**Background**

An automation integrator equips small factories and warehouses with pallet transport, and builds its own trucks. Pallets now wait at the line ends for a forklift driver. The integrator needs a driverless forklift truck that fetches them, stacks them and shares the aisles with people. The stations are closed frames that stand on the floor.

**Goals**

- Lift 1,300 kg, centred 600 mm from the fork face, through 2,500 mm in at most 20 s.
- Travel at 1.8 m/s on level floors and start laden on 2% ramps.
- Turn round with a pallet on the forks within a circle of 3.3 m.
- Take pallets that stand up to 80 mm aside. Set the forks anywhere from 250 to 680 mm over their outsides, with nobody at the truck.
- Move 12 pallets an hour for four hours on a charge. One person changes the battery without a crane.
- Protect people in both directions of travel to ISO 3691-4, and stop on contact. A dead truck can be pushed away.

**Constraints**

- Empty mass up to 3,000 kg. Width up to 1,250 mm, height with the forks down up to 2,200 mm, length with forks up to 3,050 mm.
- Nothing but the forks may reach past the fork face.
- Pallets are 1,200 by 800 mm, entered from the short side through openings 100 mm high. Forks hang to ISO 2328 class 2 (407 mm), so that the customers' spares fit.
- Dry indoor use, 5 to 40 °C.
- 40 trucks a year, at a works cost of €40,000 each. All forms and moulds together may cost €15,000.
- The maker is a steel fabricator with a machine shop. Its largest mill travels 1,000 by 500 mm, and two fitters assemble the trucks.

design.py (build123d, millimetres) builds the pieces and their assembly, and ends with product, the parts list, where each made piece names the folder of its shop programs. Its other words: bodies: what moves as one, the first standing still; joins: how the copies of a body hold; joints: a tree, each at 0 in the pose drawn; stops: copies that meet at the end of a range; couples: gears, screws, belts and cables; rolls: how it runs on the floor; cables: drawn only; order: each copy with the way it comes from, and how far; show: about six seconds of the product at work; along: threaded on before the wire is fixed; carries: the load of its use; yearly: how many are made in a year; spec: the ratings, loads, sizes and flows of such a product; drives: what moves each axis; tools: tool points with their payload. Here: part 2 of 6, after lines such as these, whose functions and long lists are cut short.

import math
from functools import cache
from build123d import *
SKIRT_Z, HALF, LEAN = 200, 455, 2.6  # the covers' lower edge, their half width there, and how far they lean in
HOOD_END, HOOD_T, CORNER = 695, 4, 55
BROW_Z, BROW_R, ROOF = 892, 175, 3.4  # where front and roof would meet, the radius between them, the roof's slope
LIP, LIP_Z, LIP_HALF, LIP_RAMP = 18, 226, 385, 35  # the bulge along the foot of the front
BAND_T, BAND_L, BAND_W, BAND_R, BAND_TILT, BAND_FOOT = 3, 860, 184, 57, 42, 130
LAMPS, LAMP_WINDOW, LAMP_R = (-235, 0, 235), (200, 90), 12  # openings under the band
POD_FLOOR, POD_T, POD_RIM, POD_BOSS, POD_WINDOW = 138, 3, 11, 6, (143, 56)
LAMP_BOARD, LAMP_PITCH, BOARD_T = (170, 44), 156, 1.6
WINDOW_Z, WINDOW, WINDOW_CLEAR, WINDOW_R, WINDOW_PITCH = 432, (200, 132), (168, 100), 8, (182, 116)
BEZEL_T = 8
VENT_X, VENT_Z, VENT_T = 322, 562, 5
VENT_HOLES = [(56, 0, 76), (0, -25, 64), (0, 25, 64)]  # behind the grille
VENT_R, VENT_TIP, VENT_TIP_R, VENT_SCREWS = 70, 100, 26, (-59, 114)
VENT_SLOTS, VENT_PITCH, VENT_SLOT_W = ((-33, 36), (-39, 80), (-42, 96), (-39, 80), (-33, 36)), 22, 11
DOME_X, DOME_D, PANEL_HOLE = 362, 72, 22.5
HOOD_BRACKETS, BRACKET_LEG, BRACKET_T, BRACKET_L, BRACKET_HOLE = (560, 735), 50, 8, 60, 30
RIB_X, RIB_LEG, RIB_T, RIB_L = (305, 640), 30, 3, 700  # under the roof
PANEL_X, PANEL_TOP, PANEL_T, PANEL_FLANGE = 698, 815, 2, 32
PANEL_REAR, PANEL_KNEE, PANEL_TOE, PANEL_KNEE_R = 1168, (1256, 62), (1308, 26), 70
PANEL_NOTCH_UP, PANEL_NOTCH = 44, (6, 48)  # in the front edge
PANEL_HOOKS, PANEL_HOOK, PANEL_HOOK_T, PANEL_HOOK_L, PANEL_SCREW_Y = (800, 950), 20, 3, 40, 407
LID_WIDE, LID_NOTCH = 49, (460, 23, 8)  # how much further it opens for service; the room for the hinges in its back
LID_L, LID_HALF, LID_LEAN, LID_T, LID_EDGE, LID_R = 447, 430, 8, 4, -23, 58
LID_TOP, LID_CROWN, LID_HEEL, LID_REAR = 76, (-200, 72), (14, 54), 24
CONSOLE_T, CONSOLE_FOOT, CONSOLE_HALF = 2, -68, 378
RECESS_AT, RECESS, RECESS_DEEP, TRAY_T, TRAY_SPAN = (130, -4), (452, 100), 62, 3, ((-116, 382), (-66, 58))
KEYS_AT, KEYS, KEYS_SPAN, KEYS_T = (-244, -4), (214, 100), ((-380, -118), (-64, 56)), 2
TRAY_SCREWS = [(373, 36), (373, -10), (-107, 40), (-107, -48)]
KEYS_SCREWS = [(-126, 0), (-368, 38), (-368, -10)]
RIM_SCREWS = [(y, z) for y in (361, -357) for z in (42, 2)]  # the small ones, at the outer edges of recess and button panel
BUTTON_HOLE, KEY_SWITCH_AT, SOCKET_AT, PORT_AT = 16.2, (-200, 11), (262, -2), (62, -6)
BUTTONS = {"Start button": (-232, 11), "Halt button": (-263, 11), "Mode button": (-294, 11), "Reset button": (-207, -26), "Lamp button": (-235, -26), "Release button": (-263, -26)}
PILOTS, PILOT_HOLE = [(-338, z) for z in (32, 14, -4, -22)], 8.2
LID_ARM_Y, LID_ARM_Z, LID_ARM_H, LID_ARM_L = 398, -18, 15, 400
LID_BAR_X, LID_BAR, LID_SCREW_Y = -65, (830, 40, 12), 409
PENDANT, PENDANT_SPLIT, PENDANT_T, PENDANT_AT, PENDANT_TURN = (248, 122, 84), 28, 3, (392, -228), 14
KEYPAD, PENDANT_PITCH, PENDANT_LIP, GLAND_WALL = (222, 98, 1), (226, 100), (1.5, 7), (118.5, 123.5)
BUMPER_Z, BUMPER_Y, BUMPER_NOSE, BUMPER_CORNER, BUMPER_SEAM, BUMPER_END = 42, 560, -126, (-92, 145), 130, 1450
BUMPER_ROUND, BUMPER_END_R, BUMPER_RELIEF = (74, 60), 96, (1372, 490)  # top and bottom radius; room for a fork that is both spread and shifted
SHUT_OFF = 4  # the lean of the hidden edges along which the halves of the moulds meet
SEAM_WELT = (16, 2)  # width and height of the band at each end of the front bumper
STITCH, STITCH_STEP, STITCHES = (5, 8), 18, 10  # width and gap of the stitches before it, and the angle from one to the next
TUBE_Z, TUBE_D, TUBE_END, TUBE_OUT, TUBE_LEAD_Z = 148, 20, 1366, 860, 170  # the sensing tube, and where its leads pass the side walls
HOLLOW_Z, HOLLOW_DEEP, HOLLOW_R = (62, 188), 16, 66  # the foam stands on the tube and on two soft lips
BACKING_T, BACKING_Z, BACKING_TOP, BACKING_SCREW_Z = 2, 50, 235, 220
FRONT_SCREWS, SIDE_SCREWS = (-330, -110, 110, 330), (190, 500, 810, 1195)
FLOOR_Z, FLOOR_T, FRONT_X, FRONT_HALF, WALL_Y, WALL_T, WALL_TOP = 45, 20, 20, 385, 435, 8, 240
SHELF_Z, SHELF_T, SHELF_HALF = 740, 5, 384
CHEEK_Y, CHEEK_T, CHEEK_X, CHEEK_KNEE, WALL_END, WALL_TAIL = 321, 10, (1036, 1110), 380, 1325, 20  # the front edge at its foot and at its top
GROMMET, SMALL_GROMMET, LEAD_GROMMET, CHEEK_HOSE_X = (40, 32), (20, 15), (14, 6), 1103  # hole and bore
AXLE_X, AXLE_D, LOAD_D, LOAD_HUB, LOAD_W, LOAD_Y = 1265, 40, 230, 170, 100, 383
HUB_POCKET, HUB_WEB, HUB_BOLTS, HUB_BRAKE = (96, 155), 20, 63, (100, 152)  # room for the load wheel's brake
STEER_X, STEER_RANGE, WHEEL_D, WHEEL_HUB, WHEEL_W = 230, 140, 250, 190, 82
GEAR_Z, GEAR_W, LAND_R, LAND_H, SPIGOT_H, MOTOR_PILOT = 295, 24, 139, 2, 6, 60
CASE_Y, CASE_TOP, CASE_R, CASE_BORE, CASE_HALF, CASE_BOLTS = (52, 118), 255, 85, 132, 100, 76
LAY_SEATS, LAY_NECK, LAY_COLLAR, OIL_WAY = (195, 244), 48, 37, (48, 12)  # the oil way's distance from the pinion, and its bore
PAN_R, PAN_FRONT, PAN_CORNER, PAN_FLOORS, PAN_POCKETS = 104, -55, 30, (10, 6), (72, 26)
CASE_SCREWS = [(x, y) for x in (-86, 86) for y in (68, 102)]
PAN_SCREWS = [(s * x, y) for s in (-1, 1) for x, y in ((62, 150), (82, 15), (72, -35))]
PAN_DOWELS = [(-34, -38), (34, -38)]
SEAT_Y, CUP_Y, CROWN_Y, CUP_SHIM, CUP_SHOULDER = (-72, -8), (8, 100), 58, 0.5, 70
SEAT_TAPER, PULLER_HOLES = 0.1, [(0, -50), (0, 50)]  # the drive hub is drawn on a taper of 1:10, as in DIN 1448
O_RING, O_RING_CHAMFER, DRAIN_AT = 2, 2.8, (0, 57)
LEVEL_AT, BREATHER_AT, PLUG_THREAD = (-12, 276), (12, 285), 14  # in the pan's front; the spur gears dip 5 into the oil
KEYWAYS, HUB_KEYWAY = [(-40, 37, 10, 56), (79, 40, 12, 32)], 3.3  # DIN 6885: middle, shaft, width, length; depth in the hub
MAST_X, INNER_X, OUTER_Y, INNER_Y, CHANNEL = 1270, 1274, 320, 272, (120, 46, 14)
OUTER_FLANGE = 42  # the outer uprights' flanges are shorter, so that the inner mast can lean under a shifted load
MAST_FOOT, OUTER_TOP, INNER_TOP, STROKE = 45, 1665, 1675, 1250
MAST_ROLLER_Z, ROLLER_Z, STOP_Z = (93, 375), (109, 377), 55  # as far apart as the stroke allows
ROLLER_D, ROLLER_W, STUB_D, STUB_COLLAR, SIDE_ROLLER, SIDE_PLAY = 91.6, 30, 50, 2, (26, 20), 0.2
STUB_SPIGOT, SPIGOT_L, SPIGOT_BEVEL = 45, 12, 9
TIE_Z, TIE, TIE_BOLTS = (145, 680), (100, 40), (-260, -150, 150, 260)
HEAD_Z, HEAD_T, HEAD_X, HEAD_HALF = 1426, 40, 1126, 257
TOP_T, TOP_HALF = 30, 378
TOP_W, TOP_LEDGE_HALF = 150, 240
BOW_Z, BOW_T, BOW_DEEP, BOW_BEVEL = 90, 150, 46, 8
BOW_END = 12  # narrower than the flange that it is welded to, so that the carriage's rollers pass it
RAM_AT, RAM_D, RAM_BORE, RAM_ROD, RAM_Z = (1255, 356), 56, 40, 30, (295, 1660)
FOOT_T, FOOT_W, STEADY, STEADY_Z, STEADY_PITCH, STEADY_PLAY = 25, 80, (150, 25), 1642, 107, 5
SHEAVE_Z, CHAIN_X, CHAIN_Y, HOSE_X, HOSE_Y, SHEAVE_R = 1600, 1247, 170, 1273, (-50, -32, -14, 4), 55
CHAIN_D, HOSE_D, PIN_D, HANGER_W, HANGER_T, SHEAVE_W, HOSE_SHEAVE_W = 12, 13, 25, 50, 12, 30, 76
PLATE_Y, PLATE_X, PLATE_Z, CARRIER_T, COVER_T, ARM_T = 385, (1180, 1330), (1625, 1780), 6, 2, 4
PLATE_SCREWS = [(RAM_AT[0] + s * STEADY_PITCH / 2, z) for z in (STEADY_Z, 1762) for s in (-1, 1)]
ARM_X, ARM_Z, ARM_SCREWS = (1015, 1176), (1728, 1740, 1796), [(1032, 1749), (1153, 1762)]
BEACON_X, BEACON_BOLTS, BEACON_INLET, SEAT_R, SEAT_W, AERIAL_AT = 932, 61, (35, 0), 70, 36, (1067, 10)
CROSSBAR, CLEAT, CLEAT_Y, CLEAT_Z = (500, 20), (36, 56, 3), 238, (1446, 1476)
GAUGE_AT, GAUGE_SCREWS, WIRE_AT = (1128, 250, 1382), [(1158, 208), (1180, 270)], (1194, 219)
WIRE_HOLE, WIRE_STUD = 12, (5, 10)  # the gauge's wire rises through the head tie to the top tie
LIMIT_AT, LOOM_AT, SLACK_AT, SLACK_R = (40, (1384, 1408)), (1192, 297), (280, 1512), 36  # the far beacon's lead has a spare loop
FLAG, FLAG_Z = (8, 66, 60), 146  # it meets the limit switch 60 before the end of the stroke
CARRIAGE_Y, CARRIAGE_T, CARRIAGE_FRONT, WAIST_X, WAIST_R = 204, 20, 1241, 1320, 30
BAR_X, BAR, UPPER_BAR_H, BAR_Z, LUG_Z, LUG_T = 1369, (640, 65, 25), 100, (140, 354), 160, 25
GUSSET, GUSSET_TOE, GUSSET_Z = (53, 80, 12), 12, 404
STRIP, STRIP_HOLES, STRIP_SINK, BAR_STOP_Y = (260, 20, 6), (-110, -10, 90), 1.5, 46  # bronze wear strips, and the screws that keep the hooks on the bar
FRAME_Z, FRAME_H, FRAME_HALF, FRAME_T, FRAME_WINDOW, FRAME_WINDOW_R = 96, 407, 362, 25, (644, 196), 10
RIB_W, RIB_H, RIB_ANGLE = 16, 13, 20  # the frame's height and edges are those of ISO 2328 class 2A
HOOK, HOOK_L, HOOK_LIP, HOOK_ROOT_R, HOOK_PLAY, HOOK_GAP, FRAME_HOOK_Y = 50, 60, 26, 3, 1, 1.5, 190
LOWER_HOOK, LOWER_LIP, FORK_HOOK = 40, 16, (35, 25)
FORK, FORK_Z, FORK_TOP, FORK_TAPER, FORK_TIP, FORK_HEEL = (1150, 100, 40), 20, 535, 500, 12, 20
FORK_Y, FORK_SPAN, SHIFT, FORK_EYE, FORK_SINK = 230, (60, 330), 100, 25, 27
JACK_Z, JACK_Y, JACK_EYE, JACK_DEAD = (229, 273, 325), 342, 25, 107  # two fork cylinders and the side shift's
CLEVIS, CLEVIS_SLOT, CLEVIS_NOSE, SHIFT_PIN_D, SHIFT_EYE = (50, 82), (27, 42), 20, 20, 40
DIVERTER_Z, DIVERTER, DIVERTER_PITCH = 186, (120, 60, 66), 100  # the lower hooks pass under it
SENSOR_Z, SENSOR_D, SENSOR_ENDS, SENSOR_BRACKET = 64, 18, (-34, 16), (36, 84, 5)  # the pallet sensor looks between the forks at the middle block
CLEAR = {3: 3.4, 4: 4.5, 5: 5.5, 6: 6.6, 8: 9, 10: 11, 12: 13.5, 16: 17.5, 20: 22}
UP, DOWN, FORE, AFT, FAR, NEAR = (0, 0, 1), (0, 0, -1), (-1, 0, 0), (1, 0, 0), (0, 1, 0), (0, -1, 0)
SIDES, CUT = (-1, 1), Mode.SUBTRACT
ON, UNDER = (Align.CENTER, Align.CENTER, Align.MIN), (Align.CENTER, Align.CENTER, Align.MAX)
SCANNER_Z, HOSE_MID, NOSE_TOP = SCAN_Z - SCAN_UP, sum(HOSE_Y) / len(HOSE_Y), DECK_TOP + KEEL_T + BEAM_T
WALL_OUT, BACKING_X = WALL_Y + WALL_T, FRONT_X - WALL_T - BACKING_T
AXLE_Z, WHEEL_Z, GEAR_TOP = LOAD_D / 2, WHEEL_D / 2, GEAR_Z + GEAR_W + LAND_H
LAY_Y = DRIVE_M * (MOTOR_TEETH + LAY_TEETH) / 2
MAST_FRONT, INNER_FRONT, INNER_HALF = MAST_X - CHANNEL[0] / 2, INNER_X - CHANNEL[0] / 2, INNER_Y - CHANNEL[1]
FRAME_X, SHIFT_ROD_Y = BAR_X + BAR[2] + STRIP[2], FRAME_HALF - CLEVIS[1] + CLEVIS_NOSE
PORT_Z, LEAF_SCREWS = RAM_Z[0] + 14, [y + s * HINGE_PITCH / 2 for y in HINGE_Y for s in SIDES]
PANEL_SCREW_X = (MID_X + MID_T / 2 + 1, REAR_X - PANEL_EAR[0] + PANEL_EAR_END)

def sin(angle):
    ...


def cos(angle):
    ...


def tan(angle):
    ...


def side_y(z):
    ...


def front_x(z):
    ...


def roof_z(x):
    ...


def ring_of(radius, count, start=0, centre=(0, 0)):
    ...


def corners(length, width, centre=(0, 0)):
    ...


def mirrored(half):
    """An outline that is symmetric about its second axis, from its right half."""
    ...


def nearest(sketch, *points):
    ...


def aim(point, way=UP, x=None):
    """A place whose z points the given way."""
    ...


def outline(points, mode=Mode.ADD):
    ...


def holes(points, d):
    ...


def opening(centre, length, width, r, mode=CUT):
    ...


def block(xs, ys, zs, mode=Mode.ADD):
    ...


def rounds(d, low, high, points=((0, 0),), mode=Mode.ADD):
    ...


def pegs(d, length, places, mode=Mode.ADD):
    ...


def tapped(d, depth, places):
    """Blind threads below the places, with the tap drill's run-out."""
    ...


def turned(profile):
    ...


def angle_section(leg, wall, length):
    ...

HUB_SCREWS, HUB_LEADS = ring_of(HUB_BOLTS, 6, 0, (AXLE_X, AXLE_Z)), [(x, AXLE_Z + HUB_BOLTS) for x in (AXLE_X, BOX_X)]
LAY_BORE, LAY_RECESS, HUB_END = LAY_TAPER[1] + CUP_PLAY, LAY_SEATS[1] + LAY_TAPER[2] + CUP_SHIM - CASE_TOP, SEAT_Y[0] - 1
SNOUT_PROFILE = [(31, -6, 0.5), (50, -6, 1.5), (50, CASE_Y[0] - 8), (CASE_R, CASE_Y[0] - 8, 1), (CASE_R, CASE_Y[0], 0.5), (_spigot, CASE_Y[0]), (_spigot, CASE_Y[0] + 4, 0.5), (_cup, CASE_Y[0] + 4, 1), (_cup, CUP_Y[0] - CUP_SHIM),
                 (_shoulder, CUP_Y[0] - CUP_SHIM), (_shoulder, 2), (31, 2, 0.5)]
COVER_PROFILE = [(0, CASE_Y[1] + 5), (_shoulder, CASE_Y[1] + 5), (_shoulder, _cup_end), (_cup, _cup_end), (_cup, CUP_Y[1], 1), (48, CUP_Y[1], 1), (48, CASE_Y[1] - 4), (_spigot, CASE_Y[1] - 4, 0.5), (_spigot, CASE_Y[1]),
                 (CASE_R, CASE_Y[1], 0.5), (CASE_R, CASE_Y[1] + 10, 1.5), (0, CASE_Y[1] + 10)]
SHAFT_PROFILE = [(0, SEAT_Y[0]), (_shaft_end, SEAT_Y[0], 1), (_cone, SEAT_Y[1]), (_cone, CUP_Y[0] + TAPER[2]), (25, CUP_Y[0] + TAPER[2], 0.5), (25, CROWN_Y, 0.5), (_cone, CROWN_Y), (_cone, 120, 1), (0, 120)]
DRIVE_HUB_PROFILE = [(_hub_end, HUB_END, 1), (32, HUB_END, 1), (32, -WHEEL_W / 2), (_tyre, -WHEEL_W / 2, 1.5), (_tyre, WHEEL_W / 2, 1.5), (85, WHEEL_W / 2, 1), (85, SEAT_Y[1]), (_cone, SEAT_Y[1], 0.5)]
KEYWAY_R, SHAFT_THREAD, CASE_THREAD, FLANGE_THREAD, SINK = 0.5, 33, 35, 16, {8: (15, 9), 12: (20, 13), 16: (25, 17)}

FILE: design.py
def pan_outline():
    with BuildSketch() as plan:
        with BuildLine():
            Polyline((-PAN_R, LAY_Y), (-PAN_R, PAN_FRONT), (PAN_R, PAN_FRONT), (PAN_R, LAY_Y))
            ThreePointArc((PAN_R, LAY_Y), (0, LAY_Y + PAN_R), (-PAN_R, LAY_Y))
        make_face()
        fillet(nearest(plan, (-PAN_R, PAN_FRONT), (PAN_R, PAN_FRONT)), PAN_CORNER)
    return plan.sketch


def make_gear_pan():
    """The oil stands in it up to the level plug. Both its faces are set with flange sealant."""
    top = GEAR_Z - CASE_TOP
    ports = [aim((x, PAN_FRONT, z - CASE_TOP), FAR) for x, z in (LEVEL_AT, BREATHER_AT)]
    with BuildPart() as pan:
        extrude(pan_outline(), amount=top)
        for r, floor, y in zip(PAN_POCKETS, PAN_FLOORS, (LAY_Y, 0)):
            rounds(2 * r, floor, top, [(0, y)], CUT)
        rounds(LAY_NECK, 0, top, [(0, LAY_Y)], CUT)
        rounds(LAY_BORE, 0, LAY_RECESS, [(0, LAY_Y)], CUT)  # the upper bearing is the pilot
        rounds(OIL_WAY[1], 0, top, [(OIL_WAY[0], LAY_Y)], CUT)
        rounds(CLEAR[10], 0, top, PAN_SCREWS, CUT)
        rounds(CLEAR[16], 0, top, CASE_SCREWS, CUT)
        rounds(SINK[16][0], top - SINK[16][1], top, CASE_SCREWS, CUT)
        rounds(8, 0, top, PAN_DOWELS, CUT)
        pegs(10, PLUG_THREAD, ports, CUT)
        pegs(9, -PAN_FRONT, ports, CUT)
    return pan.part


def make_bearing_snout():
    with BuildPart() as snout:
        add(turned(SNOUT_PROFILE))
        rounds(CLEAR[8], 0, CASE_Y[1], ring_of(CASE_BOLTS, 6), CUT)
    return snout.part


def make_bearing_cover():
    with BuildPart() as cover:
        add(turned(COVER_PROFILE))
        rounds(CLEAR[8], 0, 2 * CASE_Y[1], ring_of(CASE_BOLTS, 6), CUT)
        rounds(10, 0, 2 * CASE_Y[1], [DRAIN_AT], CUT)
    return cover.part


def make_wheel_shaft():
    with BuildPart() as shaft:
        add(turned(SHAFT_PROFILE))
        for middle, d, width, length in KEYWAYS:
            with BuildSketch(Plane((d / 2 - 5, 0, middle), x_dir=UP, z_dir=AFT)):
                SlotOverall(length, width)
            extrude(amount=10, mode=CUT)
        tapped(16, SHAFT_THREAD, [aim((0, 0, SEAT_Y[0]), DOWN)])
    return shaft.part


def make_drive_hub():
    _, d, width, _ = KEYWAYS[0]
    with BuildPart() as hub:
        add(turned(DRIVE_HUB_PROFILE))
        block((0, d / 2 + HUB_KEYWAY), (-width / 2, width / 2), (HUB_END, 0), CUT)
        rounds(10, -WHEEL_W / 2, 0, PULLER_HOLES, CUT)
    return hub.part


# ---------------------------------------------------------------- mast
def channel(length, depth=CHANNEL[1]):
    """Mast section of even wall, its back on the x axis; a rolled profile has thicker flanges."""
    width, _, wall = CHANNEL
    with BuildPart() as bar:
        with BuildSketch():
            outline(mirrored([(width / 2, 0), (width / 2, depth), (width / 2 - wall, depth), (width / 2 - wall, wall)]))
        extrude(amount=length)
    return bar.part


def make_outer_upright():
    with BuildPart() as upright:
        add(channel(OUTER_TOP - MAST_FOOT, OUTER_FLANGE))
        pegs(4, CHANNEL[2], [aim((LIMIT_AT[0], 0, z - MAST_FOOT), FAR) for z in LIMIT_AT[1]], CUT)
    return upright.part


def inner_upright(side):
    with BuildPart() as upright:
        add(channel(INNER_TOP - MAST_FOOT))
        pegs(STUB_SPIGOT, CHANNEL[2], [aim((side * (INNER_X - MAST_X), 0, z - MAST_FOOT), FAR) for z in MAST_ROLLER_Z], CUT)
        pegs(10, CHANNEL[2], [aim((0, 0, STOP_Z - MAST_FOOT), FAR)], CUT)
    return upright.part


def make_near_inner_upright():
    return inner_upright(-1)


def make_far_inner_upright():
    return inner_upright(1)


def make_mast_tie():
    with BuildPart() as tie:
        Box(2 * OUTER_Y, *TIE, align=ON)
        rounds(16, 0, TIE[1], [(y, 0) for y in TIE_BOLTS], CUT)
    return tie.part


def make_head_tie():
    half = [(HEAD_HALF, HEAD_X), (OUTER_Y, MAST_FRONT - 35), (OUTER_Y, MAST_FRONT)]
    with BuildPart() as tie:
        with BuildSketch():
            outline([(x, y) for y, x in mirrored(half)])
            holes([(CHAIN_X - SHEAVE_R, s * CHAIN_Y) for s in SIDES], CLEAR[16])
            holes([(LOOM_AT[0], s * LOOM_AT[1]) for s in SIDES], SMALL_GROMMET[0])
            holes(GAUGE_SCREWS, 6)
            holes([WIRE_AT], WIRE_HOLE)
        extrude(amount=HEAD_T)
        tapped(5, 12, [aim((HEAD_X, s * CLEAT_Y, CLEAT_Z[0] - HEAD_Z), FORE) for s in SIDES])
    return tie.part


def make_cylinder_foot():
    with BuildPart() as foot:
        with BuildSketch() as plan:
            outline(mirrored([(FOOT_W / 2, OUTER_Y - RAM_AT[1]), (FOOT_W / 2, 32)]))
            fillet(plan.vertices().group_by(Axis.Y)[-1], 25)
            holes([(0, 0)], CLEAR[12])
        extrude(amount=FOOT_T)
    return foot.part


def make_cylinder_steady():
    """A fork round the barrel's head, which the beacon carrier closes. The barrel leans freely in it with the inner mast."""
    root, tip, r = OUTER_Y - RAM_AT[1], PLATE_Y - RAM_AT[1], RAM_D / 2 + STEADY_PLAY
    with BuildPart() as steady:
        with BuildSketch():
            outline(mirrored([(STEADY[0] / 2, root), (STEADY[0] / 2, tip)]))
            Circle(r, mode=CUT)
            Rectangle(2 * r, 2 * tip, align=(Align.CENTER, Align.MIN), mode=CUT)
        extrude(amount=STEADY[1])
        tapped(6, 16, [aim((s * STEADY_PITCH / 2, tip, STEADY[1] / 2), FAR) for s in SIDES])
    return steady.part


def make_limit_flag():
    with BuildPart() as flag:
        Box(*FLAG, align=Align.MIN)
    return flag.part


def make_top_tie():
    """It is welded to the web and both flanges of each upright. The stud at the end of the height gauge's wire screws into its front ledge."""
    rear = INNER_FRONT + CHANNEL[0]
    half = [(TOP_LEDGE_HALF, rear - TOP_W), (INNER_Y + 20, INNER_FRONT), (TOP_HALF, RAM_AT[0] - 28), (TOP_HALF, RAM_AT[0] + 28), (INNER_Y + 20, rear)]
    with BuildPart() as tie:
        with BuildSketch():
            outline([(x, y) for y, x in mirrored(half)])
            holes([(RAM_AT[0], s * RAM_AT[1]) for s in SIDES], CLEAR[12])
        extrude(amount=TOP_T)
        tapped(*WIRE_STUD, [aim((*WIRE_AT, 0), DOWN)])
    return tie.part


def make_bow_tie():
    """The inner mast's lower tie, bowed round the hoses and always above the rear scanner's plane; its bevelled ends are welded through, sealed from behind and ground flush."""
    x = INNER_FRONT
    half = [(100, x + 16), (150, x), (INNER_HALF - BOW_BEVEL, x), (INNER_HALF, x + BOW_BEVEL), (INNER_HALF, x + BOW_END), (CARRIAGE_Y - 6, x + 22), (150, x + BOW_DEEP)]
    with BuildPart() as tie:
        with BuildSketch():
            outline([(x, y) for y, x in mirrored(half)])
        extrude(amount=BOW_T)
    return tie.part


def make_pulley_hanger():
    with BuildPart() as hanger:
        with BuildSketch():
            Circle(HANGER_W / 2)
            Rectangle(HANGER_W, INNER_TOP - SHEAVE_Z, align=(Align.CENTER, Align.MIN))
            holes([(0, 0)], PIN_D)
        extrude(amount=HANGER_T)
    return hanger.part


CHAIN_BED, HOSE_BED, CLIP_GROOVE = SHEAVE_R - CHAIN_D / 2 - 0.3, SHEAVE_R - HOSE_D / 2 - 0.3, (23.9, 1.3)  # DIN 471
CHAIN_PULLEY_PROFILE = [(14, -SHEAVE_W / 2, 0.5), (SHEAVE_R + 5, -SHEAVE_W / 2, 1), (SHEAVE_R + 5, SHEAVE_W / 2, 1), (14, SHEAVE_W / 2, 0.5)]
HOSE_PULLEY_PROFILE = [(PIN_D / 2 + 0.05, -HOSE_SHEAVE_W / 2, 0.5), (SHEAVE_R + 4, -HOSE_SHEAVE_W / 2, 1), (SHEAVE_R + 4, HOSE_SHEAVE_W / 2, 1), (PIN_D / 2 + 0.05, HOSE_SHEAVE_W / 2, 0.5)]
CHAIN_GROOVES = [(2 * CHAIN_BED, -11, 11)]
HOSE_GROOVES = [(2 * HOSE_BED, y - HOSE_MID - 7, y - HOSE_MID + 7) for y in sorted(HOSE_Y)]


def pin_grip(width):
    return width + 2 * HANGER_T + 2


def pin_profile(width):
    return [(0, -4), (17, -4, 1), (17, 0), (PIN_D / 2 - 0.02, 0), (PIN_D / 2 - 0.02, pin_grip(width) + 4.5, 1), (0, pin_grip(width) + 4.5)]


def pin_grooves(width):
    return [(CLIP_GROOVE[0], pin_grip(width), pin_grip(width) + CLIP_GROOVE[1])]


def grooved(profile, grooves):
    with BuildPart() as part:
        add(turned(profile))
        for d, low, high in grooves:
            add(turned([(d / 2, low), (d, low), (d, high), (d / 2, high)]), mode=CUT)
    return part.part


def make_chain_pulley():
    return grooved(CHAIN_PULLEY_PROFILE, CHAIN_GROOVES)


def make_hose_pulley():
    return grooved(HOSE_PULLEY_PROFILE, HOSE_GROOVES)


def make_chain_pin():
    return grooved(pin_profile(SHEAVE_W), pin_grooves(SHEAVE_W))


def make_hose_pin():
    return grooved(pin_profile(HOSE_SHEAVE_W), pin_grooves(HOSE_SHEAVE_W))


def make_beacon_carrier():
    (front, rear), (low, high) = PLATE_X, PLATE_Z
    with BuildPart() as carrier:
        with BuildSketch():
            outline([(front, low), (rear, low), (rear, high), (ARM_X[0] + 2, high), (ARM_X[0] + 2, ARM_Z[0] + 5), (front, ARM_Z[1] + 5)])
            holes(PLATE_SCREWS[:2], CLEAR[6])
            holes([*PLATE_SCREWS[2:], *ARM_SCREWS], 6)
        extrude(amount=CARRIER_T)
    return carrier.part


def make_carrier_cover():
    with BuildPart() as cover:
        with BuildSketch():
            opening((sum(PLATE_X) / 2, sum(PLATE_Z) / 2), PLATE_X[1] - PLATE_X[0], PLATE_Z[1] - PLATE_Z[0], 3, Mode.ADD)
            holes(PLATE_SCREWS, CLEAR[6])
        extrude(amount=COVER_T)
    return cover.part


def make_beacon_arm():
    with BuildPart() as arm:
        with BuildSketch():
            outline([(ARM_X[0], ARM_Z[0]), (ARM_X[1], ARM_Z[1]), (ARM_X[1], ARM_Z[2]), (ARM_X[0], ARM_Z[2])])
            holes(ARM_SCREWS, CLEAR[6])
        extrude(amount=ARM_T)
    return arm.part


def make_beacon_seat():
    with BuildPart() as seat:
        with BuildSketch():
            Circle(SEAT_R)
            Rectangle(ARM_X[1] - BEACON_X, SEAT_W, align=(Align.MIN, Align.CENTER))
            holes([BEACON_INLET], 12.5)
            holes(ring_of(BEACON_BOLTS, 3, 60), CLEAR[6])
            holes([(AERIAL_AT[0] - BEACON_X, AERIAL_AT[1])], CLEAR[5])
        extrude(amount=ARM_T)
    return seat.part


def make_crossbar():
    with BuildPart() as bar:
        Box(CROSSBAR[0], CROSSBAR[1], CROSSBAR[1], align=ON)
        rounds(5, 0, CROSSBAR[1], [(s * CLEAT_Y, 0) for s in SIDES], CUT)
    return bar.part


def make_crossbar_cleat():
    with BuildPart() as cleat:
        with BuildSketch():
            opening((0, HEAD_Z + 2 + CLEAT[1] / 2), *CLEAT[:2], 3, Mode.ADD)
            holes([(0, z) for z in CLEAT_Z], CLEAR[5])
        extrude(amount=CLEAT[2])
    return cleat.part


# ---------------------------------------------------------------- carriage and forks but for the frame's end
def make_roller_plate():
    """Its upper tab is welded to the bar with fillets of throat 8 down both sides, which run on over its top."""
    top, waist, low = INNER_TOP - STROKE, WAIST_X, BAR_Z[0] + BAR[1]
    with BuildPart() as plate:
        with BuildSketch() as side:
            outline([(CARRIAGE_FRONT, 78), (INNER_X + 40, 78), (BAR_X - 14, LUG_Z - 3), (BAR_X, LUG_Z - 3), (BAR_X, low), (waist, low),
                     (waist, BAR_Z[1]), (BAR_X, BAR_Z[1]), (BAR_X, top), (CARRIAGE_FRONT, top)])
            fillet(nearest(side, (waist, low), (waist, BAR_Z[1])), WAIST_R)
            holes([(INNER_X, z) for z in ROLLER_Z], STUB_SPIGOT)
        extrude(amount=CARRIAGE_T)
    return plate.part


def make_bar_gusset():
    """It shares the hooks' pull with the roller plate's tab. Its corner is cut away for the tab's weld."""
    (reach, span, t), toe = GUSSET, GUSSET_TOE
    with BuildPart() as gusset:
        with BuildSketch():
            outline([(-toe, 0), (-reach, 0), (-reach, toe), (-toe, span), (0, span), (0, toe)])
        extrude(amount=t)
    return gusset.part


# The wear strips, on each bar as it lies: on the upper one's top and front, which bear the hooks, and on the lower one's back.
UPPER_STRIPS = [aim((s * FRAME_HOOK_Y, y, z), way, x) for y, z, way, x in ((UPPER_BAR_H / 2, BAR[2] / 2, FAR, AFT), ((UPPER_BAR_H - STRIP[1]) / 2, 0, DOWN, FORE)) for s in SIDES]
LOWER_STRIPS = [Pos(s * FRAME_HOOK_Y, (STRIP[1] - BAR[1]) / 2, BAR[2]) for s in SIDES]


def strip_screws(strips, z=0):
    return [strip * Pos(u, 0, z) for strip in strips for u in STRIP_HOLES]


def make_upper_bar():
    with BuildPart() as bar:
        Box(BAR[0], UPPER_BAR_H, BAR[2], align=ON)
        tapped(5, 10, strip_screws(UPPER_STRIPS))
        tapped(12, 23, [aim((s * BAR_STOP_Y, UPPER_BAR_H / 2, BAR[2] / 2), FAR) for s in SIDES])
    return bar.part


def make_lower_bar():
    with BuildPart() as bar:
        Box(*BAR, align=ON)
        rounds(8, 0, BAR[2], [(s * DIVERTER_PITCH / 2, DIVERTER_Z - BAR_Z[0] - BAR[1] / 2) for s in SIDES], CUT)
        tapped(5, 10, strip_screws(LOWER_STRIPS))
    return bar.part


def make_chain_lug():
    reach, half = BAR_X - CHAIN_X - SHEAVE_R, CARRIAGE_Y - CHAIN_Y
    with BuildPart() as lug:
        with BuildSketch() as plan:
            outline([(-26, -half), (reach, -half), (reach, half), (-26, half)])
            holes([(0, 0)], CLEAR[16])
        extrude(amount=LUG_T)
    return lug.part


def make_shift_lug():
    """A clevis for either eye of the side shift's cylinder, about its pin; it opens toward +x."""
    (side, length), (slot, deep), over = CLEVIS, CLEVIS_SLOT, BAR_Z[1] - JACK_Z[2]
    with BuildPart() as lug:
        block((CLEVIS_NOSE - length, CLEVIS_NOSE), (over - side, over), (-side / 2, side / 2))
        block((CLEVIS_NOSE - deep, CLEVIS_NOSE), (-side, side), (-slot / 2, slot / 2), CUT)
        rounds(SHIFT_PIN_D, -side, side, mode=CUT)
    return lug.part


_shank, _grip = SHIFT_PIN_D / 2 - 0.02, CLEVIS[0] + 0.3
SHIFT_PIN_PROFILE = [(0, -4), (14, -4, 1), (14, 0), (_shank, 0), (_shank, _grip + 4.2, 1), (0, _grip + 4.2)]
SHIFT_PIN_GROOVES = [(19, _grip, _grip + 1.3)]  # DIN 471


def make_shift_pin():
    return grooved(SHIFT_PIN_PROFILE, SHIFT_PIN_GROOVES)


JACK_PINS = [(-JACK_Y, JACK_Z[0]), (JACK_Y, JACK_Z[1])]


def make_shift_frame():
    with BuildPart() as frame:
        with BuildSketch():
            outline(mirrored([(FRAME_HALF, FRAME_Z), (FRAME_HALF, FRAME_Z + FRAME_H)]))
            opening((0, FRAME_Z + FRAME_H / 2), *FRAME_WINDOW, FRAME_WINDOW_R)
            holes(JACK_PINS, 12)
        extrude(amount=FRAME_T)
        chamfer(frame.faces().sort_by(Axis.Z)[0].outer_wire().edges().filter_by(Axis.X), (FRAME_T - RIB_W) / tan(RIB_ANGLE), FRAME_T - RIB_W, reference=frame.faces().sort_by(Axis.Z)[0])
    return frame.part


def make_sensor_bracket():
    width, length, t = SENSOR_BRACKET
    with BuildPart() as bracket:
        with BuildSketch():
            opening((0, (length - width) / 2), width, length, 6, Mode.ADD)
            holes([(0, 0)], SENSOR_D + 0.5)
        extrude(amount=t)
    return bracket.part


HOOK_THROAT = (-FRAME_X + BAR_X - STRIP[2], HOOK_PLAY - STRIP[2])

def make_frame_hook():
    """It is welded on at x = 0 and bears at z = 0; its throat takes the upper bar and the strip on its front."""
    with BuildPart() as hook:
        block((-HOOK, 0), (-HOOK_L / 2, HOOK_L / 2), (-HOOK_LIP, HOOK - HOOK_LIP))
        block(HOOK_THROAT, (-HOOK_L / 2, HOOK_L / 2), (-HOOK_LIP, 0), CUT)
        fillet(hook.edges().filter_by(Axis.Y).group_by(Axis.Z)[1], HOOK_ROOT_R)
    return hook.part


LOWER_THROAT = FRAME_X - BAR_X + HOOK_PLAY


def make_lower_hook():
    """It bears nothing, but keeps the frame from lifting off."""
    with BuildPart() as hook:
        block((-LOWER_HOOK, 0), (-HOOK_L / 2, HOOK_L / 2), (-LOWER_LIP, LOWER_HOOK - LOWER_LIP))
        block((-LOWER_THROAT, 0), (-HOOK_L / 2, HOOK_L / 2), (-LOWER_LIP, 0), CUT)
    return hook.part


def fork_outline():
    length, _, t = FORK
    with BuildSketch() as side:
        outline([(0, FORK_Z), (t + length - FORK_TAPER, FORK_Z), (t + length, FORK_Z + t - FORK_TIP), (t + length, FORK_Z + t), (t, FORK_Z + t), (t, FORK_TOP - 15), (t - 15, FORK_TOP), (0, FORK_TOP)])
        fillet(nearest(side, (t, FORK_Z + t)), FORK_HEEL)
        fillet(nearest(side, (0, FORK_Z)), t)
        fillet(nearest(side, (t + length, FORK_Z + t)), 6)
    return side.sketch


FORK_PINS = [(JACK_Z[0], FORK_EYE), (JACK_Z[1], -FORK_EYE)]  # one serves the far fork, the other the near one


def make_fork():
    (reach, high), throat = FORK_HOOK, RIB_W + 0.3
    with BuildPart() as fork:
        extrude(fork_outline(), amount=FORK[1])
        with BuildSketch(Plane.XY.offset((FORK[1] - HOOK_L) / 2)):
            for z, s in ((FRAME_Z + FRAME_H, 1), (FRAME_Z - HOOK_GAP, -1)):
                outline([(0, z), (0, z + s * high), (-reach, z + s * high), (-reach, z - s * RIB_H), (-throat - RIB_H * tan(RIB_ANGLE), z - s * RIB_H), (-throat, z)])
        extrude(amount=HOOK_L)
        pegs(7, 8, [aim((FORK[2] + FORK[0], FORK_Z + FORK[2] - FORK_TIP + 4.5, FORK[1] / 2), FORE)], CUT)
        with Locations(*[aim((FORK[2], z, FORK[1] / 2 + w), AFT) for z, w in FORK_PINS]):
            CounterSinkHole(CLEAR[12] / 2, FORK_SINK / 2, FORK[2], 90)
    return fork.part


# ---------------------------------------------------------------- covers
_rise = BROW_R * tan((90 - LEAN - ROOF) / 2)
BROW = Plane((front_x(BROW_Z) + _rise * cos(ROOF) + BROW_R * sin(ROOF), 0, BROW_Z + _rise * sin(ROOF) - BROW_R * cos(ROOF)), x_dir=NEAR, z_dir=(-sin(BAND_TILT), 0, cos(BAND_TILT)))
FRONT = Plane((front_x(WINDOW_Z), 0, WINDOW_Z), x_dir=NEAR, z_dir=(-cos(LEAN), 0, sin(LEAN)))
FLANKS = [Plane((VENT_X, s * side_y(VENT_Z), VENT_Z), x_dir=AFT, z_dir=(0, s * cos(LEAN), sin(LEAN))) for s in SIDES]


def on_roof(x, y):
    return aim((x, y, roof_z(x)), (-sin(ROOF), 0, cos(ROOF)), (cos(ROOF), 0, sin(ROOF)))


@cache
def hood_body(inset, over=0):
    """The hood as a solid, inset from its outside, and running over past its edges."""
    low, far = 100, 900
    with BuildPart() as lip:
        with BuildSketch(Plane.XZ) as side:
            outline([(front_x(low) - LIP, low), (90, low), (90, LIP_Z + (90 + LIP) * tan(LIP_RAMP)), (front_x(LIP_Z) - LIP, LIP_Z)])
            fillet(nearest(side, (-LIP, LIP_Z)), 20)
            if inset:
                offset(amount=-inset, kind=Kind.INTERSECTION)
        revolve(axis=Axis(((LIP_HALF**2 + LIP**2) / 2 / LIP - LIP, 0, 0), UP))
        block((-50, 50), (-LIP_HALF - 10, LIP_HALF + 10), (0, 400), Mode.INTERSECT)
    with BuildPart() as body:
        with BuildSketch(Plane.XZ) as side:
            outline([(front_x(low), low), (far, low), (far, roof_z(far)), (front_x(BROW_Z), BROW_Z)])
            fillet(nearest(side, (0, BROW_Z)), BROW_R)
            if inset:
                offset(amount=-inset, kind=Kind.INTERSECTION)
        extrude(amount=500, both=True)
        with BuildSketch(Plane.YZ.offset(-50)):
            outline(mirrored([(side_y(z) - inset / cos(LEAN), z) for z in (0, 1000)]))
        extrude(amount=1000, mode=Mode.INTERSECT)
        fillet([e for e in body.edges() if abs(e.center().Y) > 300 and e.center().Z > low + 10 and e.center().X < far - 10], CORNER - inset)
        add(lip.part)
        block((-100, HOOD_END + over), (-500, 500), (SKIRT_Z - over, 1000), Mode.INTERSECT)
    return body.part


def make_hood():
    with BuildPart() as hood:
        add(hood_body(0))
        add(hood_body(HOOD_T, 30), mode=CUT)
        with BuildSketch(FRONT):
            RectangleRounded(*WINDOW_CLEAR, WINDOW_R)
            with Locations(*corners(*WINDOW_PITCH)):
                Circle(CLEAR[5] / 2)
        extrude(amount=10, both=True, mode=CUT)
        for u, v, d in (*VENT_HOLES, *[(u, 0, CLEAR[4]) for u in VENT_SCREWS]):
            pegs(d, 20, [flank.location * Pos(u, v, -10) for flank in FLANKS], CUT)
        with BuildSketch(BROW.offset(BROW_R)):
            with Locations(*[(u, 0) for u in LAMPS]):
                RectangleRounded(*LAMP_WINDOW, LAMP_R)
        extrude(amount=20, both=True, mode=CUT)
        pegs(PANEL_HOLE, 20, [on_roof(DOME_X, 0) * Pos(0, 0, -10)], CUT)
    return hood.part


def band_outline():
    """Its ends lean with the hood's sides."""
    with BuildSketch() as plan:
        outline(mirrored([(BAND_L / 2 - v * sin(BAND_TILT) * tan(LEAN), v) for v in (-BAND_W / 2, BAND_W / 2)]))
        fillet(plan.vertices(), BAND_R)
    return plan.sketch


def make_light_band():
    """About the brow's axis."""
    with BuildPart() as band:
        add(BROW.to_local_coords(hood_body(-BAND_T)))
        add(BROW.to_local_coords(hood_body(0, 30)), mode=CUT)
        with BuildSketch(Plane.XY.offset(BAND_FOOT)):
            add(band_outline())
        extrude(amount=100, mode=Mode.INTERSECT)
    return band.part


def make_lamp_pod():
    """Its board is screwed on from behind, and shines through the floor."""
    length, width = LAMP_WINDOW
    with BuildPart() as pod:
        with BuildSketch(Plane.XY.offset(POD_FLOOR)):
            RectangleRounded(length + 2 * POD_RIM, width + 2 * POD_RIM, LAMP_R + POD_RIM)
        extrude(amount=50)
        Cylinder(BROW_R - HOOD_T, 2 * length, rotation=(0, 90, 0), mode=Mode.INTERSECT)
        with BuildSketch(Plane.XY.offset(POD_FLOOR + POD_T)):
            RectangleRounded(length + POD_RIM, width + POD_RIM, LAMP_R + POD_RIM / 2)
        extrude(amount=50, mode=CUT)
        bosses = [(s * LAMP_PITCH / 2, 0) for s in SIDES]
        rounds(7.5, POD_FLOOR, POD_FLOOR + POD_T + POD_BOSS, bosses)
        rounds(2.2, POD_FLOOR, POD_FLOOR + POD_T + POD_BOSS, bosses, CUT)
        with BuildSketch(Plane.XY.offset(POD_FLOOR)):
            opening((0, 10), *POD_WINDOW, 4, Mode.ADD)
        extrude(amount=POD_T, mode=CUT)
    return pod.part


def make_lamp_board():
    with BuildPart() as board:
        with BuildSketch():
            Rectangle(*LAMP_BOARD)
            holes([(s * LAMP_PITCH / 2, 0) for s in SIDES], 3.2)
        extrude(amount=BOARD_T)
    return board.part


def make_window_frame():
    """It has no pane: the scanner watches the dirt on its own cover only."""
    with BuildPart() as frame:
        with BuildSketch():
            RectangleRounded(*WINDOW, 4)
            opening((0, 0), *WINDOW_CLEAR, 3)
            holes(corners(*WINDOW_PITCH), CLEAR[5])
        extrude(amount=BEZEL_T)
    return frame.part


def make_vent():
    crown = 150  # radius of the teardrop's flanks
    a, b = crown - VENT_R, crown - VENT_TIP_R
    u = (a * a - b * b + VENT_TIP**2) / 2 / VENT_TIP
    v = math.sqrt(a * a - u * u)
    with BuildPart() as vent:
        with BuildSketch():
            with BuildLine():
                big = [(u - u * crown / a, s * (v * crown / a - v)) for s in SIDES]
                small = [(u + (VENT_TIP - u) * crown / b, s * (v * crown / b - v)) for s in SIDES]
                ThreePointArc(big[1], (-VENT_R, 0), big[0])
                RadiusArc(big[0], small[0], -crown)
                ThreePointArc(small[0], (VENT_TIP + VENT_TIP_R, 0), small[1])
                RadiusArc(small[1], big[1], -crown)
            make_face()
        extrude(amount=VENT_T)
        fillet(vent.edges().group_by(Axis.Z)[-1], VENT_T - 1)
        with BuildSketch():
            for k, (start, end) in enumerate(VENT_SLOTS):
                opening(((start + end) / 2, (k - 2) * VENT_PITCH), end - start, VENT_SLOT_W, 4, Mode.ADD)
            with Locations(*[(u, 0) for u in VENT_SCREWS]):
                Circle(CLEAR[4] / 2)
        extrude(amount=VENT_T, mode=CUT)
    return vent.part


def make_hood_bracket():
    with BuildPart() as bracket:
        add(angle_section(BRACKET_LEG, BRACKET_T, BRACKET_L))
        pegs(6, BRACKET_T, [aim((BRACKET_HOLE, 0, 0), FAR)], CUT)
    return bracket.part


def make_roof_rib():
    return angle_section(RIB_LEG, RIB_T, RIB_L)


PANEL_BEND = 90 - LEAN
PANEL_H = (PANEL_TOP - SKIRT_Z) / cos(LEAN)  # along the slope, to the outer faces' corner
PANEL_SETBACK = 2 * PANEL_T * tan(PANEL_BEND / 2)
PANEL_SCREW_IN = side_y(PANEL_TOP) - PANEL_SCREW_Y


def panel_face():
    with BuildSketch() as face:
        outline([(PANEL_X, 0), (PANEL_TOE[0], 0), PANEL_TOE, PANEL_KNEE, (PANEL_REAR, PANEL_H - PANEL_SETBACK), (PANEL_X, PANEL_H - PANEL_SETBACK)])
        fillet(nearest(face, PANEL_KNEE), PANEL_KNEE_R)
        fillet(nearest(face, PANEL_TOE), 12)
        opening((PANEL_X, PANEL_NOTCH_UP), 2 * PANEL_NOTCH[0], PANEL_NOTCH[1], 2)
    return face.sketch


def make_near_panel():
    """Its outer face lies on z = 0, and the top flange folds down."""
    t, h = PANEL_T, PANEL_H
    along, normal = Vector(cos(PANEL_BEND), -sin(PANEL_BEND)), Vector(sin(PANEL_BEND), cos(PANEL_BEND))
    tip, knee = Vector(h, 0) + along * PANEL_FLANGE, (h - PANEL_SETBACK / 2, -t)
    with BuildPart() as panel:
        extrude(panel_face(), amount=-t)
        with BuildSketch(Plane.YZ.offset(PANEL_X)) as section:
            outline([(h - 20, 0), (h, 0), tuple(tip)[:2], tuple(tip - normal * t)[:2], knee, (h - 20, -t)])
            fillet(nearest(section, knee), t)
            fillet(nearest(section, (h, 0)), 2 * t)
        extrude(amount=PANEL_REAR - PANEL_X)
        spot = Vector(h, 0) + along * PANEL_SCREW_IN
        pegs(CLEAR[5], 2 * t, [aim((x, spot.X, spot.Y), (0, -normal.X, -normal.Y)) for x in PANEL_SCREW_X], CUT)
    return panel.part


def make_far_panel():
    with BuildPart() as panel:
        add(mirror(make_near_panel(), Plane.XY, mode=Mode.PRIVATE))
    return panel.part


def make_panel_hook():
    return angle_section(PANEL_HOOK, PANEL_HOOK_T, PANEL_HOOK_L)


def lid_y(z, inset=0):
    return LID_HALF - (z - LID_EDGE) * tan(LID_LEAN) - inset / cos(LID_LEAN)


@cache
def lid_body(inset, over=0):
    """The console cover as a solid, lying level about its hinge."""
    low, far = -80, -520
    slope = (LID_REAR - LID_HEEL[0]) / (LID_HEEL[1] - LID_EDGE)
    with BuildPart() as body:
        with BuildSketch(Plane.XZ) as side:
            outline([(far, low), (LID_REAR + slope * (LID_EDGE - low), low), LID_HEEL, LID_CROWN, (far, LID_TOP + 1)])
            fillet(nearest(side, LID_HEEL), LID_R + 4)
            fillet(nearest(side, LID_CROWN), 2500)
            if inset:
                offset(amount=-inset, kind=Kind.INTERSECTION)
        extrude(amount=500, both=True)
        with BuildSketch(Plane.YZ.offset(-600)):
            outline(mirrored([(lid_y(z, inset), z) for z in (-100, 100)]))
        extrude(amount=700, mode=Mode.INTERSECT)
        fillet([e for e in body.edges() if abs(e.center().Y) > 300 and e.center().Z > low + 10 and e.center().X > far + 10], LID_R - inset)
        block((-LID_L - over, 100), (-500, 500), (LID_EDGE - over, 100), Mode.INTERSECT)
    return body.part


def make_console_cover():
    with BuildPart() as cover:
        add(lid_body(0))
        add(lid_body(LID_T, 20), mode=CUT)
        with BuildSketch(Plane.YZ):
            opening((0, LID_EDGE), LID_NOTCH[0], 2 * LID_NOTCH[1], LID_NOTCH[2], Mode.ADD)
        extrude(amount=2 * LID_REAR, mode=CUT)
    return cover.part


ARM_ENDS = [(s * LID_SCREW_Y, LID_ARM_Z + LID_ARM_H / 2) for s in SIDES]


def make_console_frame():
    inset = LID_T + 0.3
    top = LID_TOP - inset
    with BuildPart() as frame:
        with BuildSketch() as face:
            outline(mirrored([(CONSOLE_HALF, CONSOLE_FOOT), (CONSOLE_HALF, LID_EDGE - 22), (SHELF_HALF - 2, LID_EDGE), (lid_y(LID_EDGE, inset), LID_EDGE), (lid_y(top, inset), top)]))
            fillet(face.vertices().group_by(Axis.Y)[-1], LID_R - LID_T)
            for side in SIDES:
                opening((side * PANEL_SCREW_Y, LID_EDGE), 14, 7, 2)  # room for the side panels' screws
            opening(RECESS_AT, *RECESS, 8)
            opening(KEYS_AT, *KEYS, 8)
            holes([*TRAY_SCREWS, *KEYS_SCREWS, *ARM_ENDS], CLEAR[4])
            holes(RIM_SCREWS, CLEAR[3])
        extrude(amount=CONSOLE_T)
    return frame.part


def tray_body(grown):
    """The console's recess as a solid that stands on z = 0, grown by a wall."""
    with BuildPart() as body:
        with BuildSketch():
            opening(RECESS_AT, RECESS[0] - 8 + 2 * grown, RECESS[1] - 8 + 2 * grown, 12 + grown, Mode.ADD)
        extrude(amount=RECESS_DEEP + grown, taper=3)
        fillet(body.edges().group_by(Axis.Z)[-1], 5 + grown)
    return body.part


def make_recess_tray():
    with BuildPart() as tray:
        block(*TRAY_SPAN, (0, TRAY_T))
        add(tray_body(TRAY_T))
        fillet(tray.faces().filter_by(Plane.XY).sort_by(Axis.Z)[1].inner_wires()[0].edges(), 1.2)
        add(tray_body(0), mode=CUT)
        rounds(CLEAR[4], 0, TRAY_T, TRAY_SCREWS, CUT)
        rounds(CLEAR[3], 0, TRAY_T, RIM_SCREWS[:2], CUT)
        rounds(PANEL_HOLE, RECESS_DEEP, RECESS_DEEP + TRAY_T, [SOCKET_AT], CUT)
        rounds(BUTTON_HOLE, RECESS_DEEP, RECESS_DEEP + TRAY_T, [PORT_AT], CUT)
    return tray.part


def make_button_panel():
    (near, far), (low, high) = KEYS_SPAN
    with BuildPart() as panel:
        with BuildSketch():
            opening(((near + far) / 2, (low + high) / 2), far - near, high - low, 4, Mode.ADD)
            holes(KEYS_SCREWS, CLEAR[4])
            holes(RIM_SCREWS[2:], CLEAR[3])
            holes([KEY_SWITCH_AT, *BUTTONS.values()], BUTTON_HOLE)
            holes(PILOTS, PILOT_HOLE)
        extrude(amount=KEYS_T)
    return panel.part


def lid_arm_section(side):
    low, high = LID_ARM_Z, LID_ARM_Z + LID_ARM_H
    return [(side * y, z) for y, z in ((LID_ARM_Y, low), (lid_y(low, LID_T), low), (lid_y(high, LID_T), high), (LID_ARM_Y, high))]


def lid_arm(side):
    front = CONSOLE_T - LID_L
    with BuildPart() as arm:
        with BuildSketch(Plane.YZ.offset(front)):
            outline(lid_arm_section(side))
        extrude(amount=LID_ARM_L)
        tapped(4, 12, [aim((front, *ARM_ENDS[side > 0]), FORE)])
        rounds(5, LID_ARM_Z, LID_ARM_Z + LID_ARM_H, [(LID_BAR_X + k * 10, side * (LID_SCREW_Y - 2)) for k in SIDES], CUT)
    return arm.part


def make_near_lid_arm():
    return lid_arm(-1)


def make_far_lid_arm():
    return lid_arm(1)


LID_BAR_SCREWS = [(k * 10, s * (LID_SCREW_Y - 2)) for s in SIDES for k in SIDES]


def make_lid_bar():
    with BuildPart() as bar:
        Box(LID_BAR[1], LID_BAR[0], LID_BAR[2], align=ON)
        rounds(CLEAR[5], 0, LID_BAR[2], LID_BAR_SCREWS, CUT)
        rounds(6, 0, LID_BAR[2], [(0, y) for y in LEAF_SCREWS], CUT)
    return bar.part


def make_pendant_base():
    length, width, _ = PENDANT
    with BuildPart() as base:
        with BuildSketch():
            RectangleRounded(length - 5, width - 5, 7)
        extrude(amount=PENDANT_SPLIT, taper=-5)
        fillet(base.edges().group_by(Axis.Z)[0], 3)
        with BuildSketch(Plane.XY.offset(PENDANT_T)):
            RectangleRounded(length - 11, width - 11, 5)
        extrude(amount=PENDANT_SPLIT, mode=CUT)
        rounds(13, PENDANT_T, PENDANT_SPLIT, corners(*PENDANT_PITCH))
        rounds(4, 0, PENDANT_SPLIT, corners(*PENDANT_PITCH), CUT)
        rounds(8.5, 0, PENDANT_SPLIT - 4, corners(*PENDANT_PITCH), CUT)
        pegs(20, GLAND_WALL[1] - GLAND_WALL[0], [aim((GLAND_WALL[0], 0, PENDANT_SPLIT / 2), AFT)])
        pegs(12.4, 10, [aim((GLAND_WALL[0] - 1, 0, PENDANT_SPLIT / 2), AFT)], CUT)
    return base.part


def make_pendant_cover():
    length, width, height = PENDANT
    top = height - PENDANT_SPLIT
    with BuildPart() as cover:
        with BuildSketch():
            RectangleRounded(length, width, 9)
        extrude(amount=top)
        with BuildSketch(Plane.XY.offset(top)):
            RectangleRounded(length + 2 * PENDANT_LIP[0], width + 2 * PENDANT_LIP[0], 9 + PENDANT_LIP[0])
        extrude(amount=-PENDANT_LIP[1])
        fillet(cover.edges().group_by(Axis.Z)[-1], 3)
        with BuildSketch():
            RectangleRounded(length - 2 * PENDANT_T, width - 2 * PENDANT_T, 6)
        extrude(amount=top - PENDANT_T - KEYPAD[2], mode=CUT)
        with BuildSketch(Plane.XY.offset(top)):
            RectangleRounded(KEYPAD[0] + 1, KEYPAD[1] + 1, 4)
        extrude(amount=-KEYPAD[2], mode=CUT)
        rounds(10, 0, top - PENDANT_T, corners(*PENDANT_PITCH))
        rounds(2.7, 0, 12, corners(*PENDANT_PITCH), CUT)
        block((78, 86), (-12, 12), (top - 6, top), CUT)  # the keypad's tail
    return cover.part


@cache
def bumper_skin():
    """The outside of all three bumpers, as one solid."""
    with BuildPart() as foam:
        with BuildSketch(Plane.XY.offset(BUMPER_Z)) as plan:
            with BuildLine():
                ThreePointArc((BUMPER_CORNER[0], BUMPER_Y), (BUMPER_NOSE, 0), (BUMPER_CORNER[0], -BUMPER_Y))
                Polyline((BUMPER_CORNER[0], -BUMPER_Y), (BUMPER_END, -BUMPER_Y), (BUMPER_END, BUMPER_Y), (BUMPER_CORNER[0], BUMPER_Y))
            make_face()
            fillet([v for v in plan.vertices() if v.X < 0], BUMPER_CORNER[1])
            fillet([v for v in plan.vertices() if v.X > 1000], BUMPER_END_R)
        extrude(amount=SKIRT_Z - BUMPER_Z)
        fillet(foam.edges().group_by(Axis.Z)[-1], BUMPER_ROUND[0])
        fillet(foam.edges().group_by(Axis.Z)[0], BUMPER_ROUND[1])
        width, high = SEAM_WELT
        with BuildSketch(Plane.YZ.offset(BUMPER_SEAM - 1 - width)) as welt:
            for s in SIDES:
                outline([(s * y, z) for y, z in ((HALF + 8, BUMPER_Z - high), (BUMPER_Y + high, BUMPER_Z - high), (BUMPER_Y + high, SKIRT_Z + high), (HALF + 8, SKIRT_Z + high))])
            for z, r in zip((SKIRT_Z, BUMPER_Z), BUMPER_ROUND):
                fillet(nearest(welt, (BUMPER_Y, z), (-BUMPER_Y, z)), r + high)
        extrude(amount=width)
        with BuildSketch(Plane.YZ.offset(BUMPER_SEAM - 1 - width)):
            add(welt.sketch_local)
            for s in SIDES:
                with Locations((s * (BUMPER_Y - BUMPER_ROUND[0]), (BUMPER_Z + SKIRT_Z) / 2)), PolarLocations(80, STITCHES + 1, -90 * s, STITCH_STEP * (STITCHES + 1)):
                    Rectangle(40, STITCH[1], mode=CUT)
        extrude(amount=-STITCH[0])
    return foam.part


# The bumpers' backs in plan, on the near side, and each bumper's share of the ring.
BACK_Y, PLAN_Y, PLAN_X = WALL_OUT + BACKING_T, BUMPER_Y + 100, (BUMPER_NOSE - 100, BUMPER_END + 100)
_knee, _leg, _start = BACKING_X + BACK_Y - FRONT_HALF, BUMPER_SEAM - 1, BUMPER_SEAM + 1
FRONT_BACK = [(BACKING_X, -FRONT_HALF), (_knee, -BACK_Y), (_leg, -BACK_Y - (_leg - _knee) * tan(SHUT_OFF)), (_leg, -PLAN_Y)]
SIDE_BACK = [(BUMPER_RELIEF[0], -BACK_Y), (BUMPER_RELIEF[0] + 8, -BUMPER_RELIEF[1]), (PLAN_X[1], -BUMPER_RELIEF[1]), (PLAN_X[1], -PLAN_Y)]
FRONT_SHARE = [(x, y) for y, x in mirrored([(y, x) for x, y in (*FRONT_BACK, (PLAN_X[0], -PLAN_Y))])]
SIDE_SHARE = [(_start, -PLAN_Y), (_start, -BACK_Y - TUBE_D), (_start - TUBE_D * tan(SHUT_OFF), -BACK_Y), *SIDE_BACK]
SIDE_PARTING = [(PLAN_X[0], -PLAN_Y), (PLAN_X[0], -BACK_Y), *SIDE_BACK]


def prism(plan):
    with BuildPart() as room:
        with BuildSketch():
            outline(plan)
        extrude(amount=2 * SKIRT_Z, both=True)
    return room.part


@cache
def bumper_body():
    """The three as one, with the hollow at their backs, which bears on the sensing tube without play."""
    back = BACK_Y
    with BuildPart() as foam:
        add(bumper_skin())
        for (low, high), deep in ((HOLLOW_Z, HOLLOW_DEEP), ((TUBE_Z - TUBE_D / 2, TUBE_Z + TUBE_D / 2), TUBE_D)):
            with BuildSketch(Plane.XY.offset(low)) as groove:
                outline([(x, y) for y, x in mirrored([(back + deep, BACKING_X - deep), (back + deep, TUBE_END)])])
                fillet([v for v in groove.vertices() if v.X < 0], HOLLOW_R + deep)
            extrude(amount=high - low, mode=CUT)
        block((AXLE_X - 46, AXLE_X + 46), (-back - 6, back + 6), (BACKING_Z, HOLLOW_Z[0]), CUT)  # the brakes' lowest screws
    return foam.part


def make_front_bumper():
    with BuildPart() as bumper:
        add(bumper_body())
        add(prism(FRONT_SHARE), mode=Mode.INTERSECT)
    return bumper.part


def make_near_bumper():
    with BuildPart() as bumper:
        add(bumper_body())
        add(prism(SIDE_SHARE), mode=Mode.INTERSECT)
    return bumper.part


def make_far_bumper():
    with BuildPart() as bumper:
        add(mirror(make_near_bumper(), Plane.XZ, mode=Mode.PRIVATE))
    return bumper.part


def make_front_backing():
    with BuildPart() as plate:
        with BuildSketch():
            outline(mirrored([(FRONT_HALF, BACKING_Z), (FRONT_HALF, BACKING_TOP)]))
            holes([(y, BACKING_SCREW_Z) for y in FRONT_SCREWS], CLEAR[6])
        extrude(amount=BACKING_T)
    return plate.part


def make_side_backing():
    front, end = BUMPER_SEAM + 3, BUMPER_RELIEF[0] - 4
    with BuildPart() as plate:
        with BuildSketch():
            outline([(front, BACKING_Z), (end, BACKING_Z), (end, SKIRT_Z - 8), (WALL_END - 60, SKIRT_Z - 8), (WALL_END - 110, BACKING_TOP), (front, BACKING_TOP)])
            opening((AXLE_X, BACKING_Z), 2 * HUB_BOLTS + 20, 2 * (AXLE_Z + AXLE_D / 2 + 2 - BACKING_Z), 4)
            holes([(x, BACKING_SCREW_Z) for x in SIDE_SCREWS], CLEAR[6])
            holes([(TUBE_OUT, TUBE_LEAD_Z), *HUB_LEADS, *HUB_SCREWS[1:3]], 19)
        extrude(amount=BACKING_T)
    return plate.part


# ---------------------------------------------------------------- standard parts
CAP = {4: (7, 3), 5: (8.5, 4), 6: (10, 5), 8: (13, 6), 10: (16, 8), 12: (18, 10), 16: (24, 14), 20: (30, 17)}  # head, key
BUTTON = {3: (5.7, 1.65, 2), 4: (7.6, 2.2, 2.5), 5: (9.5, 2.75, 3), 6: (10.5, 3.3, 4), 8: (14, 4.4, 5)}  # head, height, key
NUT = {3: (5.5, 2.4), 4: (7, 3.2), 5: (8, 4.7), 6: (10, 5.2), 16: (24, 14.8), 20: (30, 18)}
NYLON_COLLAR = {3: (5.2, 4), 4: (6.6, 5), 5: (7.5, 6.2), 6: (9.4, 7), 20: (28.2, 24)}  # diameter, height of the whole nut
PAN_HEAD = {2.9: (5.5, 2.4), 3: (5.6, 2.4), 3.5: (6.6, 2.9)}


@cache
def make_screw(standard, d, length):
    with BuildPart() as screw:
        if standard == "ISO10642":
            add(turned([(0, -length), (d / 2, -length, 0.6), (d / 2, -0.62 * d), (1.12 * d, 0), (0, 0)]))
            top, key = 0, {5: 3, 12: 8}[d]
        elif standard == "ISO4762":
            head, key = CAP[d]
            add(turned([(0, -length), (d / 2, -length, 0.4), (d / 2, 0), (head / 2, 0), (head / 2, d, 0.08 * d), (0, d)]))
            top = d
        else:
            head, top, key = BUTTON[d] if standard == "ISO7380" else (*PAN_HEAD[d], 0)
            add(turned([(0, -length), (d / 2, -length, 0.35), (d / 2, 0), (head / 2, 0), (head / 2, top), (0, top)]))
            fillet(screw.edges().group_by(Axis.Z)[-1], 0.75 * top if key else 0.5 * top)
        with BuildSketch(Plane.XY.offset(top)):
            if key:
                RegularPolygon(key / 2, 6, major_radius=False)
            else:
                Rectangle(d, 0.25 * d)
                Rectangle(0.25 * d, d)
        extrude(amount=-0.55 * (top or 0.62 * d), mode=CUT)
    return screw.part


def make_hexagon_screw(d, length, flats, head):
    with BuildPart() as screw:
        with BuildSketch():
            RegularPolygon(flats / 2, 6, major_radius=False)
        extrude(amount=head)
        add(turned([(0, -length), (d / 2, -length, 0.6), (d / 2, 0), (0, 0)]))
    return screw.part


@cache
def make_nut(d, flats=None, height=None):
    with BuildPart() as nut:
        with BuildSketch():
            RegularPolygon((flats or NUT[d][0]) / 2, 6, major_radius=False)
            Circle(d / 2, mode=CUT)
        extrude(amount=height or NUT[d][1])
    return nut.part


def make_lock_nut(d):
    with BuildPart() as nut:
        add(make_nut(d))
        add(turned([(d / 2, NUT[d][1]), (NYLON_COLLAR[d][0] / 2, NUT[d][1]), (NYLON_COLLAR[d][0] / 2, NYLON_COLLAR[d][1], 0.12 * d), (d / 2, NYLON_COLLAR[d][1])]))
    return nut.part


def make_o_ring(bore, cord):
    with BuildPart() as ring:
        Torus((bore + cord) / 2, cord / 2)
    return ring.part


def make_screw_plug():
    with BuildPart() as plug:
        add(turned([(0, -8), (5, -8, 0.7), (5, -1.5), (4.2, -1.5), (4.2, 0), (7, 0), (7, 3, 0.5), (0, 3)]))
        with BuildSketch(Plane.XY.offset(3)):
            RegularPolygon(2.5, 6, major_radius=False)
        extrude(amount=-5, mode=CUT)
    return plug.part


def make_breather():
    with BuildPart() as breather:
        add(turned([(0, -8), (5, -8, 0.7), (5, 0), (6.5, 0), (6.5, 13, 1.5), (0, 13)]))
        add(make_nut(10, 14, 5))
    return breather.part


def make_wear_strip():
    with BuildPart() as strip:
        Box(*STRIP, align=ON)
        chamfer(strip.edges().group_by(Axis.Z)[-1].filter_by(Axis.Y), 1)
        rounds(11.3, STRIP[2] - STRIP_SINK, STRIP[2], [(u, 0) for u in STRIP_HOLES], CUT)
        with Locations(*strip_screws([Pos()], STRIP[2] - STRIP_SINK)):
            CounterSinkHole(CLEAR[5] / 2, 5.6, STRIP[2], 90)
    return strip.part


SIDE_ROLLER_Z = OUTER_Y - CHANNEL[2] - INNER_Y - SIDE_PLAY - SIDE_ROLLER[0] / 2
